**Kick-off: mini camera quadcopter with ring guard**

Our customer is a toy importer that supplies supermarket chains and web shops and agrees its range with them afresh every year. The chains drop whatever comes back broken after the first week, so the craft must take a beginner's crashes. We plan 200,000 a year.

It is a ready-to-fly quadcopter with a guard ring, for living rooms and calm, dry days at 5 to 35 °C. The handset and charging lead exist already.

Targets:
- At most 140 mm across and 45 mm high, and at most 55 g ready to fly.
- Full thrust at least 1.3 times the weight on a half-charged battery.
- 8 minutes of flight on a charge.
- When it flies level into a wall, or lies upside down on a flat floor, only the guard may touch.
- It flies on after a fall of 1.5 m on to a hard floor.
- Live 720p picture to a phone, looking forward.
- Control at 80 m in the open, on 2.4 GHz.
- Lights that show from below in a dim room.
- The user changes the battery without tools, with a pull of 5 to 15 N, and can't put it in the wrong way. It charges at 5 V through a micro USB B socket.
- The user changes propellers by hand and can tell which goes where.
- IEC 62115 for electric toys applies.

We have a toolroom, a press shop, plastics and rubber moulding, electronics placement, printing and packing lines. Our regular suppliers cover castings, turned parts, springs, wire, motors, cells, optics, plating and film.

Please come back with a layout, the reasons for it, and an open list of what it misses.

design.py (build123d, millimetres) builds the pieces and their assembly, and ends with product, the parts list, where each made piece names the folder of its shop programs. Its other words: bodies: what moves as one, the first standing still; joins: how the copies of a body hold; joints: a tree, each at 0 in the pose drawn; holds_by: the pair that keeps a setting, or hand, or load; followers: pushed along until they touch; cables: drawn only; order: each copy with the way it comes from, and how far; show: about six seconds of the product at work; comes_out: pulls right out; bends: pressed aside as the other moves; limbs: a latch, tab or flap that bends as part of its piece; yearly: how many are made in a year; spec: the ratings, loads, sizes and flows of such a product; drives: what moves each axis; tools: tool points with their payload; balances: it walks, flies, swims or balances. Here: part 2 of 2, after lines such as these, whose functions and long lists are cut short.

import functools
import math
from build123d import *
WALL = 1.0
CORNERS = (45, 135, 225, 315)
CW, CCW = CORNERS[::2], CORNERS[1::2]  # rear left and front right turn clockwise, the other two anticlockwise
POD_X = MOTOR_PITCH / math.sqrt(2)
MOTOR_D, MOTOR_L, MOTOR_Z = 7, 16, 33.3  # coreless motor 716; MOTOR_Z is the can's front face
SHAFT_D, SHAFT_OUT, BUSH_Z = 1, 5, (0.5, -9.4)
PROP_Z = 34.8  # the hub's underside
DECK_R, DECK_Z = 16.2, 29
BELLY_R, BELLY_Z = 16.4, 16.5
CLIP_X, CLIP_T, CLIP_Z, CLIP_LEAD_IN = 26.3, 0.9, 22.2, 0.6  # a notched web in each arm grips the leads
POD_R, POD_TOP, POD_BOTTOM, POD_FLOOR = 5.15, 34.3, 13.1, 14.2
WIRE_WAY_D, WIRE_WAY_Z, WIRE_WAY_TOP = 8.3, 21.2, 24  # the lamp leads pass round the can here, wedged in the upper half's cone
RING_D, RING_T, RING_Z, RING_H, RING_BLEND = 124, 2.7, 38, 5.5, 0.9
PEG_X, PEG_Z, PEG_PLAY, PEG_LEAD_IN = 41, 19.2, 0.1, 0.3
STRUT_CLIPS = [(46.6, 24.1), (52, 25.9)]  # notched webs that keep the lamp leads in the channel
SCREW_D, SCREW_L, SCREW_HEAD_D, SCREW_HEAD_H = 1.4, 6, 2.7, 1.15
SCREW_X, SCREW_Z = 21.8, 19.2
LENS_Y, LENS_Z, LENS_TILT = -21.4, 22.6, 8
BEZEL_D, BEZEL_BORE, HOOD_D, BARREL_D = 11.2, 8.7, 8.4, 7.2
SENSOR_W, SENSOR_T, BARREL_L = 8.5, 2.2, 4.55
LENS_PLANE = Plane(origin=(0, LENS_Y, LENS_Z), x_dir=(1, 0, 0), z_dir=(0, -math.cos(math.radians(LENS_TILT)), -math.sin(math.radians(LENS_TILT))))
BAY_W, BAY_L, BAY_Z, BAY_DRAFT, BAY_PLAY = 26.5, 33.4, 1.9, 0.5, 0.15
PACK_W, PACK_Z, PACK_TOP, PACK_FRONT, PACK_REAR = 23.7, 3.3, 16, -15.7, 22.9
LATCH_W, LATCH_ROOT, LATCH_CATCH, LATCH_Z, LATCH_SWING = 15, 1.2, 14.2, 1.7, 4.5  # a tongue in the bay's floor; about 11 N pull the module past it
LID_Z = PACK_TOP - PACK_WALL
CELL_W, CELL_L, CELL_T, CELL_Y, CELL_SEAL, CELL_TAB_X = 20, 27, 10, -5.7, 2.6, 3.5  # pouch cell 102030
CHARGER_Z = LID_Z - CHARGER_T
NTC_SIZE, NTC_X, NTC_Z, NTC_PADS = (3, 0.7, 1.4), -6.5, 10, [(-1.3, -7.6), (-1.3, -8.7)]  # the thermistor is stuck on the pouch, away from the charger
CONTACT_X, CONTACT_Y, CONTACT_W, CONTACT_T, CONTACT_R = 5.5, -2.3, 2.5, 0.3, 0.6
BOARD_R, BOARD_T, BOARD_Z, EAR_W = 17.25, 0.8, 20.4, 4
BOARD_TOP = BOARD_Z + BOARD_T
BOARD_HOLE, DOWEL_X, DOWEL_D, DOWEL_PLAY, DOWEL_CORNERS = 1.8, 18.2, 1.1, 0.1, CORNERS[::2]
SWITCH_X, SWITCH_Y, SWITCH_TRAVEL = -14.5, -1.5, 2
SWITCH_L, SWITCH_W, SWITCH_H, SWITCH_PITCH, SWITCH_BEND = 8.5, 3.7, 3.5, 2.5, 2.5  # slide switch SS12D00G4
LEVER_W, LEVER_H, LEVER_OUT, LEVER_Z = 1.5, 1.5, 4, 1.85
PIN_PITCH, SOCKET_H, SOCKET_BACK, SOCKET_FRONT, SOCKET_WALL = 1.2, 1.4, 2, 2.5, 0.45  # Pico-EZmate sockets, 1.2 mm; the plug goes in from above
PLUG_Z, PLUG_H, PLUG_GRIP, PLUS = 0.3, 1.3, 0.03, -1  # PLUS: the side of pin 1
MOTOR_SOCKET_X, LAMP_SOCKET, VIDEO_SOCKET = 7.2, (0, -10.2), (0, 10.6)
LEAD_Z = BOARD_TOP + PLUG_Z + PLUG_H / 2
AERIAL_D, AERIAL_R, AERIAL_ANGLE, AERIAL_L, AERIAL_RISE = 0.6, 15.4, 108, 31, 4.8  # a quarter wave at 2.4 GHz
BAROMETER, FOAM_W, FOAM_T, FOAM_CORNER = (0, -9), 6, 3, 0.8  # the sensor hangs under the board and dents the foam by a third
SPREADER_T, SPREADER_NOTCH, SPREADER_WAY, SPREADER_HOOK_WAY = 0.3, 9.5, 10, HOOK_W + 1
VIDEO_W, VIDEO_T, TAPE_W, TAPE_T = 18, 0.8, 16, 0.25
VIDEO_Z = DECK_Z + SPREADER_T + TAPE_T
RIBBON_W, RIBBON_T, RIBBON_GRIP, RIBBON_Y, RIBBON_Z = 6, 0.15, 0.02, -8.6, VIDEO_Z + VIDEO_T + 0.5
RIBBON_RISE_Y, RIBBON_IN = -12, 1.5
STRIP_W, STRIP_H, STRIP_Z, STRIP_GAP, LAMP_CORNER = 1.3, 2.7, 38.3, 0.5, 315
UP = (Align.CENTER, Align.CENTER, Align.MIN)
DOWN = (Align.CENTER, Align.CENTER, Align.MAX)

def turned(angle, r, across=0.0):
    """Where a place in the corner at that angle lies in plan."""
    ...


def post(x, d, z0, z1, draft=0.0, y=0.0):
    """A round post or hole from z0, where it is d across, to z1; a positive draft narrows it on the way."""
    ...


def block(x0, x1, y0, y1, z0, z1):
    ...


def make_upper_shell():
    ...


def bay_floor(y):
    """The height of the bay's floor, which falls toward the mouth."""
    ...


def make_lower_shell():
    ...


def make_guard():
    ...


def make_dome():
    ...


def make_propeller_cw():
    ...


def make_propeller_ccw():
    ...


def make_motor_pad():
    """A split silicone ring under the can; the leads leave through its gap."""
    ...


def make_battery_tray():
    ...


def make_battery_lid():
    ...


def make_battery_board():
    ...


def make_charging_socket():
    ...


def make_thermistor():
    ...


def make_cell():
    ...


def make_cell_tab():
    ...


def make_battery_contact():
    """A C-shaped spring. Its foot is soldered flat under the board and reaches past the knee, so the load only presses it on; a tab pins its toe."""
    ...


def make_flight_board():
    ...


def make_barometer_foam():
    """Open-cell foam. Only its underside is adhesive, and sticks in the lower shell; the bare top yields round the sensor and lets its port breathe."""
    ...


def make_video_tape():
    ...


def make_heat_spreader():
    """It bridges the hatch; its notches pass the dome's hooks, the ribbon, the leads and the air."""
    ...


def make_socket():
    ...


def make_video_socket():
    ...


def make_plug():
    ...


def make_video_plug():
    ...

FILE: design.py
def make_switch_body():
    with BuildPart() as body:  # it lies on its side, with the frame soldered and the pins bent down; the lever slides along X and points to -Y
        with Locations(Location((0, 0, LEVER_Z), (90, 0, 0))):
            Box(SWITCH_L - 0.4, SWITCH_W - 0.4, SWITCH_H)
            with Locations((0, 0, 0.4)):
                Box(SWITCH_L, SWITCH_W, SWITCH_H - 0.8)
            with Locations((0, 0, SWITCH_H / 2)):
                Box(LEVER_W + SWITCH_TRAVEL + 0.2, LEVER_H + 0.2, 2, mode=Mode.SUBTRACT)
        with BuildSketch(Plane.YZ) as pin:
            with BuildLine() as path:
                FilletPolyline((SWITCH_H / 2 - 0.2, LEVER_Z), (SWITCH_BEND, LEVER_Z), (SWITCH_BEND, -BOARD_T - 0.3), radius=0.5)
            trace(path.line, 0.3)
        pin = extrude(amount=0.25, both=True, mode=Mode.PRIVATE)
        with GridLocations(SWITCH_PITCH, 0, 3, 1):
            add(pin)
    return body.part


def make_switch_lever():
    with BuildPart() as lever:  # drawn at the +X end of its travel, which is on
        with Locations(Location((SWITCH_TRAVEL / 2, 0, LEVER_Z), (90, 0, 0))):
            with Locations((0, 0, SWITCH_H / 2 - 0.95)):
                Box(LEVER_W, LEVER_H, LEVER_OUT + 0.95, align=UP)
    return lever.part


def make_radio_aerial():
    bend = 3 * AERIAL_D
    with BuildPart() as aerial:  # it rises from its hole at (AERIAL_R, 0) and curls along the wall
        with BuildLine() as path:
            Line((AERIAL_R, 0, -BOARD_T - 0.5), (AERIAL_R, 0, AERIAL_RISE - bend))
            knee = TangentArc((AERIAL_R, 0, AERIAL_RISE - bend), (AERIAL_R, bend, AERIAL_RISE), tangent=(0, 0, 1))
            end = turned(math.degrees((AERIAL_L - AERIAL_RISE) / AERIAL_R), AERIAL_R - 1.8)
            TangentArc(knee @ 1, (*end, AERIAL_RISE), tangent=(0, 1, 0))
        with BuildSketch(Plane.XY.offset(-BOARD_T - 0.5)):
            with Locations((AERIAL_R, 0)):
                Circle(AERIAL_D / 2)
        sweep(path=path.wire())
    return aerial.part


def make_camera_head():
    with BuildPart() as head:  # the origin is the middle of the bezel's face, and it looks along +Z
        with Locations((0, 0, -0.1)):
            Cylinder(BARREL_D / 2, BARREL_L - 0.1, align=DOWN)
            Cylinder(HOOD_D / 2, 1, align=DOWN)
            Cone(2.2, HOOD_D / 2 - 0.4, 0.5, align=DOWN, mode=Mode.SUBTRACT)
            Cylinder(2, 1.5, align=DOWN, mode=Mode.SUBTRACT)
        with Locations((0, 0, -BARREL_L)):
            Box(SENSOR_W, SENSOR_W, SENSOR_T, align=DOWN)
    return head.part


def make_camera_lens():
    with BuildPart() as lens:
        with BuildSketch(Plane.XZ):
            with BuildLine():
                TangentArc((0, -0.15), (2, -0.7), tangent=(1, 0))
                Polyline((2, -0.7), (2, -1.6), (0, -1.6), (0, -0.15))
            make_face()
        revolve(axis=Axis.Z)
    return lens.part


def make_camera_ribbon():
    start, way = LENS_PLANE.from_local_coords((0, 2.2, -BARREL_L - SENSOR_T)), -LENS_PLANE.z_dir
    with BuildPart() as ribbon:
        with BuildSketch(Plane.YZ):
            with BuildLine() as path:
                rise = TangentArc((start.Y, start.Z), (RIBBON_RISE_Y, DECK_Z - WALL / 2), tangent=(way.Y, way.Z))
                fall = TangentArc((RIBBON_Y - 0.9, RIBBON_Z), rise @ 1 + (0.05, 0.3), tangent=(-1, 0))
                Spline(rise @ 1, fall @ 1, tangents=(rise % 1, -(fall % 1)))
                Line(fall @ 0, (RIBBON_Y + RIBBON_IN, RIBBON_Z))
            trace(path.line, RIBBON_T)
        extrude(amount=RIBBON_W / 2, both=True)
    return ribbon.part


def make_video_board():
    with BuildPart() as board:
        with BuildSketch():
            Rectangle(VIDEO_W, VIDEO_W)
            chamfer(vertices(), 2)
        extrude(amount=VIDEO_T)
    return board.part


def make_video_chip():
    with BuildPart() as chip:
        Box(6, 6, 0.9, align=UP)
    return chip.part


def make_video_memory():
    with BuildPart() as chip:
        Box(4, 5, 1.4, align=UP)
        Box(6, 4.3, 0.3, align=UP)
    return chip.part


def make_ribbon_socket():
    with BuildPart() as socket:  # its mouth, at y = 0, faces -Y
        add(block(-RIBBON_W / 2 - 1.2, RIBBON_W / 2 + 1.2, 0, 3, 0, 1))
        add(block(-RIBBON_W / 2, RIBBON_W / 2, 0, RIBBON_IN, 0.5 - RIBBON_T / 2, 0.5 + RIBBON_T / 2 - RIBBON_GRIP), mode=Mode.SUBTRACT)
    return socket.part


def make_video_aerial():
    level, x, sunk = VIDEO_T + AERIAL_D / 2, SPREADER_WAY / 2 - 1.4, BOARD_TOP + AERIAL_RISE - VIDEO_Z
    with BuildPart() as aerial:  # soldered at the board's rear edge, it dives through the hatch and curls along the wall, clear of the heat spreader
        with BuildLine() as path:
            foot = Line((x, 7, level), (x, VIDEO_W / 2, level))
            dive = TangentArc(foot @ 1, (x, VIDEO_W / 2 + 2.2, level - 2.2), tangent=(0, 1, 0))
            Spline(dive @ 1, *[(*turned(angle, AERIAL_R - 1), sunk) for angle in (56, 35, 10, -15)], tangents=((0, 0, -1), (*turned(-15, 0, -1), 0)))
        with BuildSketch(Plane.XZ.offset(-7)):
            with Locations((x, level)):
                Circle(AERIAL_D / 2)
        sweep(path=path.wire())
    return aerial.part


def make_lamp_strip():
    with BuildPart() as strip:  # soft, and a little wider than the ring's groove
        with BuildSketch(Plane.XZ.rotated((0, 0, STRIP_GAP))):
            with Locations(((RING_D - RING_T) / 2, STRIP_H / 2)):
                RectangleRounded(STRIP_W, STRIP_H, 0.3)
        revolve(axis=Axis.Z, revolution_arc=360 - 2 * STRIP_GAP)
    return strip.part


def make_motor_can():
    with BuildPart() as can:  # its front face lies on z = 0; a sleeve inside carries the bushes and the magnet
        Cylinder(MOTOR_D / 2, MOTOR_L, align=DOWN)
        fillet(can.edges().group_by(Axis.Z)[-1], 0.4)
        add(post(0, MOTOR_D - 0.7, -0.5, -MOTOR_L), mode=Mode.SUBTRACT)
        add(post(0, 2.5, 0.5, -11))
        add(post(0, 1.9, 0.5, -11), mode=Mode.SUBTRACT)
    return can.part


def make_motor_bush():
    with BuildPart() as bush:
        Cylinder(0.95, 1.6, align=DOWN)
        Hole(SHAFT_D / 2 + 0.02)
    return bush.part


def make_motor_magnet():
    with BuildPart() as magnet:
        add(post(0, 4.9, -1, -11))
        Hole(1.25)
    return magnet.part


def make_motor_cap():
    with BuildPart() as cap:  # with its two brushes
        add(post(0, MOTOR_D - 0.7, -MOTOR_L, -14.5))
        for side in (-1, 1):
            add(block(-0.6 * side, 2.2 * side, 0.83 * side, 1.0 * side, -14.5, -13.2))
    return cap.part


def make_motor_shaft():
    with BuildPart() as shaft:
        add(post(0, SHAFT_D, SHAFT_OUT, -14.45))
        chamfer(shaft.edges().group_by(Axis.Z)[-1], 0.1)
    return shaft.part


def make_motor_winding():
    with BuildPart() as winding:  # the cup, its hub and the commutator
        add(post(0, 6, -0.9, -12.6))
        add(post(0, 5.2, -0.9, -11.8), mode=Mode.SUBTRACT)
        add(post(0, 1.6, -11.1, -14.3))
        Hole(SHAFT_D / 2)
    return winding.part


def make_screw():
    with BuildPart() as screw:  # TAPPING 1.4 x 6, pan head with a cross recess
        Cylinder(SCREW_HEAD_D / 2, SCREW_HEAD_H, align=UP)
        fillet(screw.edges().group_by(Axis.Z)[-1], 0.5)
        Cylinder(SCREW_D / 2, SCREW_L - 1.1, align=DOWN)
        with Locations((0, 0, -SCREW_L)):
            Cone(0.15, SCREW_D / 2, 1.1, align=UP)
        with Locations(Location((0, 0, SCREW_HEAD_H)), Location((0, 0, SCREW_HEAD_H), 90)):
            Box(1.5, 0.35, 1.3, mode=Mode.SUBTRACT)
    return screw.part


def in_corner(angle, r, z, turn=(0, 0, 0)):
    return Location((0, 0, 0), angle) * Location((r, 0, z), turn)


ROTORS = dict(zip(CORNERS, ("rear left", "rear right", "front right", "front left")))
SOCKETS = [*(in_corner(angle, MOTOR_SOCKET_X, BOARD_TOP) for angle in CORNERS), Location((*LAMP_SOCKET, BOARD_TOP))]

if __name__ == "__main__":
    cw, ccw = ([in_corner(angle, POD_X, MOTOR_Z) for angle in hand] for hand in (CW, CCW))
    switch, video = Location((SWITCH_X, SWITCH_Y, BOARD_TOP), -90), Location((0, 0, VIDEO_Z))
    cell, video_socket = Location((0, CELL_Y, LID_Z)), Location((*VIDEO_SOCKET, BOARD_TOP), -90)
    screw, bush = make_screw(), make_motor_bush()
    assembly = Compound(children=[
        Location() * make_lower_shell(),  # Lower shell-1
        Location() * make_upper_shell(),  # Upper shell-1
        Location() * make_dome(),  # Dome-1
        Location() * make_guard(),  # Guard-1
        Location((0, 0, STRIP_Z), LAMP_CORNER) * make_lamp_strip(),  # Lamp strip-1
        *[in_corner(angle, POD_X, PROP_Z, (0, 0, 90)) * make_propeller_cw() for angle in CW],  # Propeller CW
        *[in_corner(angle, POD_X, PROP_Z, (0, 0, 90)) * make_propeller_ccw() for angle in CCW],  # Propeller CCW
        *[place * make_motor_can() for place in cw],  # Motor can CW
        *[place * make_motor_magnet() for place in cw],  # Motor magnet CW
        *[place * Location((0, 0, z)) * bush for place in cw for z in BUSH_Z],  # Motor bush CW
        *[place * make_motor_cap() for place in cw],  # Motor cap CW
        *[place * make_motor_shaft() for place in cw],  # Motor shaft CW
        *[place * make_motor_winding() for place in cw],  # Motor winding CW
        *[place * make_motor_can() for place in ccw],  # Motor can CCW
        *[place * make_motor_magnet() for place in ccw],  # Motor magnet CCW
        *[place * Location((0, 0, z)) * bush for place in ccw for z in BUSH_Z],  # Motor bush CCW
        *[place * make_motor_cap() for place in ccw],  # Motor cap CCW
        *[place * make_motor_shaft() for place in ccw],  # Motor shaft CCW
        *[place * make_motor_winding() for place in ccw],  # Motor winding CCW
        *[in_corner(angle, POD_X, POD_FLOOR) * make_motor_pad() for angle in CORNERS],  # Motor pad
        Location((0, 0, BOARD_Z)) * make_flight_board(),  # Flight board-1
        *[place * make_socket() for place in SOCKETS],  # Socket
        *[place * make_plug() for place in SOCKETS],  # Plug
        video_socket * make_video_socket(),  # Video socket-1
        video_socket * make_video_plug(),  # Video plug-1
        switch * make_switch_body(),  # Switch body-1
        switch * make_switch_lever(),  # Switch lever-1
        Location((0, 0, BOARD_TOP), AERIAL_ANGLE) * make_radio_aerial(),  # Radio aerial-1
        Location((*BAROMETER, BELLY_Z + WALL)) * make_barometer_foam(),  # Barometer foam-1
        *[Location((x, CONTACT_Y, BOARD_Z)) * make_battery_contact() for x in (-CONTACT_X, CONTACT_X)],  # Battery contact
        LENS_PLANE.location * make_camera_head(),  # Camera head-1
        LENS_PLANE.location * make_camera_lens(),  # Camera lens-1
        Location() * make_camera_ribbon(),  # Camera ribbon-1
        Location((0, 0, DECK_Z)) * make_heat_spreader(),  # Heat spreader-1
        Location((0, 0, DECK_Z + SPREADER_T)) * make_video_tape(),  # Video tape-1
        video * make_video_board(),  # Video board-1
        video * Location((2.6, 0.5, VIDEO_T)) * make_video_chip(),  # Video chip-1
        video * Location((-4.6, 0.5, VIDEO_T)) * make_video_memory(),  # Video memory-1
        video * Location((0, RIBBON_Y, VIDEO_T)) * make_ribbon_socket(),  # Ribbon socket-1
        video * make_video_aerial(),  # Video aerial-1
        Location() * make_battery_tray(),  # Battery tray-1
        Location() * make_battery_lid(),  # Battery lid-1
        Location((0, 0, CHARGER_Z)) * make_battery_board(),  # Battery board-1
        Location((0, PACK_FRONT, CHARGER_Z), (0, 180, 0)) * make_charging_socket(),  # Charging socket-1
        cell * make_cell(),  # Cell-1
        *[cell * Location((x, 0, 0)) * make_cell_tab() for x in (-CELL_TAB_X, CELL_TAB_X)],  # Cell tab
        Location((NTC_X, CELL_Y, NTC_Z)) * make_thermistor(),  # Thermistor-1
        *[in_corner(angle, SCREW_X, SCREW_Z, (180, 0, 0)) * screw for angle in CORNERS],  # Shell screw
        *[in_corner(angle, PEG_X, PEG_Z - WALL, (180, 0, 0)) * screw for angle in CORNERS],  # Guard screw
    ])


def corner_way(angle, side, points):
    """A lead's way in a corner, from (r, across, z) places with their directions; side 1 or -1 mirrors it."""
    return [["airframe", [*turned(angle, r, side * a), z], [*turned(angle, dr, side * da), dz]] for (r, a, z), (dr, da, dz) in points]


def motor_lead(angle, side):
    """Out of the cap, through the pad's gap, up beside the can, through the arm's clip and past the screw's boss, and in a slack arch over the flywheel diode to the plug."""
    cap, climb, level = MOTOR_Z - MOTOR_L, POD_X - 4.1, CLIP_Z + 1.3
    return corner_way(angle, side, [
        ((climb + 4, 1.3, cap), (0, 0, -1)), ((climb + 2, 0.85, cap - 2), (-1, -0.3, 0)), ((climb, 0.4, cap), (0, 0, 1)), ((climb, 0.35, level - 2.2), (0, 0, 1)),
        ((climb - 2.2, 0.31, level), (-1, 0, 0)), ((CLIP_X, 0.31, level), (-1, 0, 0)), ((SCREW_X, 1.87, level), (-1, 0, 0)), ((DOWEL_X - 2, 1.5, level + 1.4), (-1, -0.15, 0)),
        ((MOTOR_SOCKET_X + SOCKET_FRONT + 1.4, PIN_PITCH / 2, LEAD_Z + 0.5), (-1, 0, -0.8)), ((MOTOR_SOCKET_X + SOCKET_FRONT, PIN_PITCH / 2, LEAD_Z), (-1, 0, 0))])


def lamp_lead(side):
    """Down the strut's channel and through its clips, taut round the peg, wedged beside the can, and through the arm's clip to the plug."""
    low, level, orbit = WIRE_WAY_Z + 0.5, CLIP_Z + 0.4, MOTOR_D / 2 + 0.25
    way = corner_way(LAMP_CORNER, side, [
        ((60.6, 0.9, STRIP_Z), (-0.2, 0, -1)), ((59.3, 0.35, 34.7), (-0.3, 0, -1)), ((57.4, 0.3, 31), (-0.55, 0, -0.85)),
        *[((r, 0.21, z + 0.9), (-1, 0, -fall)) for (r, z), fall in zip(STRUT_CLIPS[::-1], (0.4, 0.3))],
        ((42.9, 0.85, 22.8), (-1, 0.6, -0.8)), ((PEG_X, 1.8, low), (-1, 0, -0.2)), ((38.6, 1.75, low), (-1, 0, 0)),
        ((POD_X + 0.64 * orbit, 0.77 * orbit, low + 0.2), (-0.77, 0.64, 0.25)), ((POD_X, orbit, level), (-1, 0, 0)),
        ((POD_X - 0.8 * orbit, 0.6 * orbit, level), (-0.6, -0.8, 0)), ((POD_X - 5.2, 1, level), (-1, -0.4, 0)), ((CLIP_X, 0.3, level), (-1, 0, 0)),
        ((SCREW_X, 1.87, level), (-1, 0, 0))])
    way += corner_way(LAMP_CORNER, 1, [((DOWEL_X - 2.5, side * 0.5 - 1.3, level + 0.6), (-0.85, -0.5, 0.1))])
    return way + [["airframe", [LAMP_SOCKET[0] + SOCKET_FRONT, LAMP_SOCKET[1] + side * PIN_PITCH / 2, LEAD_Z], [-1, 0, 0]]]


def video_lead(way):
    """From the plug in a long loop under the heat spreader, so that the module can lie aside, then up through the hatch to the video board's pads."""
    x, y, top, under = VIDEO_SOCKET[0] + way * PIN_PITCH, VIDEO_SOCKET[1], VIDEO_Z + VIDEO_T, DECK_Z - 2
    return [["airframe", [x, y - SOCKET_FRONT, LEAD_Z], [0, -1, 0]], ["airframe", [x, 1, LEAD_Z + 0.8], [0, -1, 0]], ["airframe", [x, -1, (LEAD_Z + 0.8 + under) / 2], [0, 0, 1]],
            ["airframe", [x, 1, under], [0, 1, 0]], ["airframe", [x, y - 1.6, under], [0, 1, 0]], ["airframe", [x, y + 0.4, under + 2], [0, 0, 1]],
            ["airframe", [x, y - 1.4, top + 1.7], [0, -1, 0]], ["airframe", [x, y - 3.2, top], [0, 0, -1]]]


def thermistor_lead(k):
    """Under the cell's sealed edge, round it, and up to the battery board."""
    (x, y), turn, z = NTC_PADS[k], CELL_Y - CELL_SEAL - 0.5 - 0.5 * k, NTC_Z + 0.2 - 0.4 * k
    return [["battery", [NTC_X + NTC_SIZE[0] / 2, CELL_Y - NTC_SIZE[1] / 2, z], [1, 0, 0]], ["battery", [x, CELL_Y - 1.9, z], [0, -1, 0]],
            ["battery", [x, turn, NTC_Z + 1.3], [0, 0, 1]], ["battery", [x, y, CHARGER_Z], [0, 0, 1]]]


def made(folder, material, finish, **more):
    return {"folder": folder, "material": material, "finish": finish, **more}


def bought(name, material, finish, grams, **more):
    return {"bought": name, "material": material, "finish": finish, "grams": grams, **more}


def each(name, count=4):
    return [f"{name}-{k + 1}" for k in range(count)]


WHITE, TEAL = "#f4f4f2 plastic", "#0fd0d4 plastic"
LEAD_COLOURS = {"CW": ("red", "blue"), "CCW": ("white", "black")}  # plus, minus
MOTORS = {hand: f"coreless motor 716 {hand}, 3.7 V 1.5 A, 63000 rpm, 0.75 ohm, 1 mm shaft, {plus} lead plus, {minus} minus" for hand, (plus, minus) in LEAD_COLOURS.items()}
MOTOR_PARTS = {"can": ("steel, nickel plated", "#77787a metal", 1.0), "magnet": ("neodymium magnet", "nickel", 1.0), "bush": ("sintered bronze", "bronze", 0.02),
               "cap": ("PA6", "black plastic", 0.06), "shaft": ("stainless steel", "steel", 0.12), "winding": ("enamelled copper", "copper", 0.45)}
CAMERA = "camera head 720p, 8.5 x 8.5, 2.8 V, on its ribbon"
VIDEO = "Wi-Fi video module 2.4 GHz, 720p, 3.7 V 0.8 W, with wire aerial"
SWITCH = "slide switch SS12D00G4, SPDT, 50 V 0.5 A"
CELL = "lithium polymer pouch cell 102030, 3.7 V, 500 mAh, 25 C, with tabs"
HAND = {angle: "CW" if angle in CW else "CCW" for angle in CORNERS}
BELOW, ABOVE = [0, 0, -1], [0, 0, 1]


def at_corner(name, angle):
    """The copy of a handed piece that stands in that corner."""
    return f"{name} {HAND[angle]}-{CORNERS.index(angle) // 2 + 1}"


def motor_parts(angle):
    bushes = each(f"Motor bush {HAND[angle]}")[CORNERS.index(angle) // 2 * 2:][:2]
    return [at_corner(f"Motor {part}", angle) for part in MOTOR_PARTS if part != "bush"] + bushes


product = {
    "name": "Mini quadcopter with ring guard",
    "yearly": 200000,
    "pieces": {
        "Lower shell": made("lower_shell", "ABS", WHITE),
        "Upper shell": made("upper_shell", "ABS", WHITE),
        "Dome": made("dome", "ABS", "#10c8e0 plastic"),
        "Guard": made("guard", "PP", WHITE),
        "Propeller CW": made("propeller_cw", "PP", TEAL),
        "Propeller CCW": made("propeller_ccw", "PP", TEAL),
        "Motor pad": made("motor_pad", "silicone", "dark grey rubber"),
        "Flight board": made("flight_board", "FR4", "green"),
        "Battery contact": made("battery_contact", "phosphor bronze", "gold", flexible=True),
        "Barometer foam": made("barometer_foam", "foam", "black foam"),
        "Heat spreader": made("heat_spreader", "aluminium 1050-H14", "black anodised aluminium"),
        "Video tape": made("video_tape", "PET", "white plastic"),
        "Battery tray": made("battery_tray", "ABS", WHITE),
        "Battery lid": made("battery_lid", "ABS", WHITE),
        "Battery board": made("battery_board", "FR4", "green"),
        **{f"Motor {part} {hand}": bought(name, *made_of) for hand, name in MOTORS.items() for part, made_of in MOTOR_PARTS.items()},
        "Socket": bought("Pico-EZmate socket 1.2 mm, 2 ways, 3 A", "PA6", "ivory plastic", 0.04),
        "Plug": bought("Pico-EZmate plug 1.2 mm, 2 ways, 3 A, on 28 AWG leads", "PA6", "black plastic", 0.03),
        "Video socket": bought("Pico-EZmate socket 1.2 mm, 3 ways", "PA6", "ivory plastic", 0.05),
        "Video plug": bought("Pico-EZmate plug 1.2 mm, 3 ways", "PA6", "black plastic", 0.04),
        "Switch body": bought(SWITCH, "zinc steel", "zinc steel", 0.24),
        "Switch lever": bought(SWITCH, "pom", "black plastic", 0.04),
        "Radio aerial": bought("wire aerial 2.4 GHz, 31 mm", "copper wire in pvc", "white pvc", 0.03, flexible=True),
        "Camera head": bought(CAMERA, "PC", "black plastic", 0.7),
        "Camera lens": bought(CAMERA, "glass", "#14242c glass", 0.04),
        "Camera ribbon": bought(CAMERA, "polyimide", "#c8801e plastic", 0.03, flexible=True),
        "Video board": bought(VIDEO, "FR4", "#1c4c8c plastic", 1.3),
        "Video chip": bought(VIDEO, "epoxy", "black plastic", 0.1),
        "Video memory": bought(VIDEO, "epoxy", "black plastic", 0.08),
        "Ribbon socket": bought(VIDEO, "PA6", "ivory plastic", 0.06),
        "Video aerial": bought(VIDEO, "copper wire in pvc", "black pvc", 0.03, flexible=True),
        "Lamp strip": bought("flexible LED strip in silicone, 1.3 x 2.7, cut to 380, 3 V 40 mA", "silicone", "#eef2f6 plastic", 1.5),
        "Cell": bought(CELL, "foil pouch, lithium polymer", "silver foil", 12.6),
        "Cell tab": bought(CELL, "nickel", "nickel", 0.01, flexible=True),
        "Thermistor": bought("NTC thermistor 10k, flat bead on two leads", "epoxy", "black plastic", 0.02),
        "Charging socket": bought("micro USB B socket 5 V, surface mount", "stainless steel", "steel", 0.2),
        "Shell screw": {"bought": "TAPPING 1.4x6"},
        "Guard screw": {"bought": "TAPPING 1.4x6"},
    },
    "bodies": {
        "airframe": ["Lower shell-1"],
        **{f"{ROTORS[a]} rotor": [at_corner(name, a) for name in ("Propeller", "Motor shaft", "Motor winding")] for a in CORNERS},
        "battery": ["Battery tray-1", "Battery lid-1", "Battery board-1", "Charging socket-1", "Cell-1", *each("Cell tab", 2), "Thermistor-1"],
        "switch lever": ["Switch lever-1"],
    },
    "joins": [
        *[[at_corner("Propeller", a), at_corner("Motor shaft", a), "press"] for a in CORNERS],
        *[[at_corner("Motor can", a), "Upper shell-1", "press"] for a in CORNERS],
        *[[part, "Flight board-1", "solder"] for part in [*each("Socket", 5), "Video socket-1", "Switch body-1", "Radio aerial-1", *each("Battery contact", 2)]],
        *[[plug_copy, socket_copy, "press"] for plug_copy, socket_copy in zip(each("Plug", 5), each("Socket", 5))],
        ["Video plug-1", "Video socket-1", "press"],
        ["Barometer foam-1", "Lower shell-1", "glue"],
        ["Camera head-1", "Upper shell-1", "glue"],
        ["Camera ribbon-1", "Ribbon socket-1", "press"],  # the socket's flap clamps it
        ["Video tape-1", "Heat spreader-1", "glue"],  # the tape is adhesive on both faces
        ["Video board-1", "Video tape-1", "glue"],
        *[[part, "Video board-1", "solder"] for part in ("Video chip-1", "Video memory-1", "Ribbon socket-1", "Video aerial-1")],
        ["Dome-1", "Upper shell-1", "snap"],
        ["Lamp strip-1", "Guard-1", "press"],
        ["Battery lid-1", "Battery tray-1", "weld"],  # ultrasonic; the bead that melts is left off
        ["Cell-1", "Battery lid-1", "glue"],  # a film of transfer tape
        ["Thermistor-1", "Cell-1", "glue"],
        *[[part, "Battery board-1", "solder"] for part in ["Charging socket-1", *each("Cell tab", 2)]],
    ],
    "joints": [
        *[{"name": ROTORS[a], "type": "hinge", "on": "airframe", "moves": f"{ROTORS[a]} rotor", "at": [*turned(a, POD_X), MOTOR_Z], "axis": BELOW if a in CW else ABOVE} for a in CORNERS],
        {"name": "switch off", "type": "slide", "on": "airframe", "moves": "switch lever", "at": [SWITCH_X, SWITCH_Y, BOARD_TOP + LEVER_Z], "axis": [0, 1, 0], "range": [0, SWITCH_TRAVEL]},
        {"name": "battery out", "type": "slide", "on": "airframe", "moves": "battery", "at": [0, 0, (PACK_Z + PACK_TOP) / 2], "axis": [0, 1, 0], "range": [0, BAY_L],
         "comes_out": True, "holds_by": ["Battery tray-1", "latch"]},
    ],
    "limbs": [{"name": "latch", "of": "Lower shell-1", "box": [[-LATCH_W / 2 - 0.4, LATCH_ROOT + 0.5, LATCH_Z - 0.5], [LATCH_W / 2 + 0.4, BAY_L / 2 + 0.5, PACK_Z]],
               "at": [0, LATCH_ROOT, (LATCH_Z + bay_floor(LATCH_ROOT)) / 2], "axis": [-1, 0, 0], "range": [0, LATCH_SWING]}],
    "followers": [{"joint": "latch", "between": ["latch", "Battery tray-1"], "toward": -1}],
    "bends": [[contact, "Battery board-1"] for contact in each("Battery contact", 2)],
    # The motor gives 0.56 mN m an ampere and has 0.75 ohm, its driver 0.05, and the cell with its contacts and switches 0.11. A propeller lifts 12 g at 24,000 rpm and takes 0.55 mN m.
    # The craft hovers at 1.09 A a motor. With all four at full throttle, a half-charged cell (3.7 V) gives 30,000 rpm at 1.5 A and 75 g, 1.4 times the weight; at 3.5 V it is 1.3 times.
    # The peak is the controller's limit of 2.5 A.
    "drives": [{"joint": ROTORS[a], "by": [at_corner("Motor can", a), at_corner("Motor shaft", a)], "rated": 0.00084, "peak": 0.0014, "speed": 30000 * 6, "brake": False} for a in CORNERS],
    "tools": [{"on": "Camera head-1", "at": [0, LENS_Y, LENS_Z], "payload_kg": 0}],
    "balances": True,
    # Rails
    #   BAT   3.7 V, 3.2 A in hover, 6.3 A at full throttle: cell, protection on the battery board, its two pads, the two contacts, flight board.
    #         The controller keeps the sum under 7 A (the cell bears 12.5 steadily), and the protection opens on a short, at about 10 A.
    #   VSW   BAT behind the main MOSFET, which the slide switch works: switching off cuts the drives and all else.
    #   +2V8  0.3 A regulator on VSW, low enough for the cell's sag at full throttle: controller, radio, inertial sensor, barometer.
    #   VBUS  5 V, 0.3 A from the charging socket: the charger on the battery board, which reads the thermistor on the cell by its two leads.
    # Loads
    #   Motors, 1.5 A each: plus (red or white) on pin 1 and VSW, minus on a low-side MOSFET with a flywheel diode and a shunt; sockets 1 to 4 (3 A), two leads through each arm.
    #         The controller reads each shunt, limits that motor to 2.5 A, and stops all four when one has stayed at the limit for 0.2 s.
    #   Lamp strip, 40 mA on a full cell: VSW, a resistor and a low-side MOSFET, socket 5, two leads through the front left arm and strut.
    #   Video module, 0.22 A: VSW, ground and a serial line, the video socket, three leads through the hatch; the camera head by its ribbon.
    "cables": [
        *[{"d": 0.6, "finish": f"{colour} pvc", "through": motor_lead(a, side)} for a in CORNERS for side, colour in zip((PLUS, -PLUS), LEAD_COLOURS[HAND[a]])],
        *[{"d": 0.4, "finish": f"{colour} pvc", "through": lamp_lead(side)} for side, colour in ((PLUS, "red"), (-PLUS, "blue"))],
        *[{"d": 0.5, "finish": f"{colour} pvc", "through": video_lead(way)} for way, colour in ((PLUS, "red"), (0, "black"), (-PLUS, "yellow"))],
        *[{"d": 0.25, "finish": "copper", "through": thermistor_lead(k)} for k in range(2)],
    ],
    "order": [
        {"put": ["Upper shell-1"]},
        {"put": ["Camera head-1", "Camera lens-1", "Camera ribbon-1"], "path": [[0, 4.8, 0], [0, 0, -18]]},
        *[{"put": motor_parts(a), "from": BELOW, "travel": 25} for a in CORNERS],
        {"group": "ring", "steps": [{"put": ["Guard-1"]}, {"put": ["Lamp strip-1"], "from": BELOW, "travel": 25}]},
        {"put": ["@ring"], "from": ABOVE, "travel": 25},
        # The craft now lies upside down on its ring. All leads are pushed into their clips, and their plugs hang out of the hatch.
        {"group": "electronics", "steps": [
            {"put": ["Flight board-1"]},
            {"put": [*each("Socket", 5), "Video socket-1", "Radio aerial-1"], "from": ABOVE, "travel": 10},
            {"put": ["Switch body-1", "Switch lever-1"], "from": ABOVE, "travel": 10},
            {"put": each("Battery contact", 2), "from": BELOW, "travel": 6}]},
        {"put": ["@electronics"], "from": BELOW, "travel": 15},
        {"group": "base", "steps": [{"put": ["Lower shell-1"]}, {"put": [*each("Motor pad"), "Barometer foam-1"], "from": ABOVE, "travel": 12}]},
        {"put": ["@base"], "from": BELOW, "travel": 25},
        {"put": [*each("Shell screw"), *each("Guard screw")], "from": BELOW, "travel": 22},
        # Upright again, the plugs are pressed home through the hatch, and the video module takes the ribbon before it drops on its pins.
        {"put": [*each("Plug", 5), "Video plug-1"], "from": ABOVE, "travel": 25},
        {"group": "video", "steps": [
            {"put": ["Heat spreader-1"]},
            {"put": ["Video tape-1"], "from": ABOVE, "travel": 5},
            {"put": ["Video board-1", "Video chip-1", "Video memory-1", "Ribbon socket-1", "Video aerial-1"], "from": ABOVE, "travel": 10}]},
        {"put": ["@video"], "path": [[0, 0, 1.2], [0, RIBBON_IN + 0.3, 0], [0, 0, 15]]},
        {"put": ["Dome-1"], "from": ABOVE, "travel": 20},
        {"put": [at_corner("Propeller", a) for a in CORNERS], "from": ABOVE, "travel": 10},
        {"group": "module", "steps": [
            {"put": ["Battery board-1"]},
            {"put": ["Charging socket-1"], "from": BELOW, "travel": 5},
            {"put": ["Cell-1", *each("Cell tab", 2)], "from": BELOW, "travel": 10},
            {"put": ["Thermistor-1"], "from": [0, -1, 0], "travel": 12},
            {"put": ["Battery lid-1"], "from": ABOVE, "travel": 5},
            {"put": ["Battery tray-1"], "from": BELOW, "travel": 16}]},
        {"put": ["@module"], "from": [0, 1, 0], "travel": 80},
    ],
    "show": [
        {"move": {"switch off": SWITCH_TRAVEL}, "seconds": 0.4},
        {"move": {"switch off": 0}, "seconds": 0.4},
        {"light": True, "seconds": 0.4},
        {"move": {name: 720 for name in ROTORS.values()}, "seconds": 1.2},
        {"move": {name: 3600 for name in ROTORS.values()}, "seconds": 2, "steady": True},
        {"move": {name: 6120 if name.startswith("rear") else 5400 for name in ROTORS.values()}, "seconds": 1.6, "steady": True},
    ],
    # This design hovers on about 11.7 W, so its 1.85 Wh last about 8.2 minutes in use
    "spec": {"size": [RING_D, RING_D, None], "grams": 55, "volts": 3.7, "watts": 11.7, "run_hours": 0.136},
}
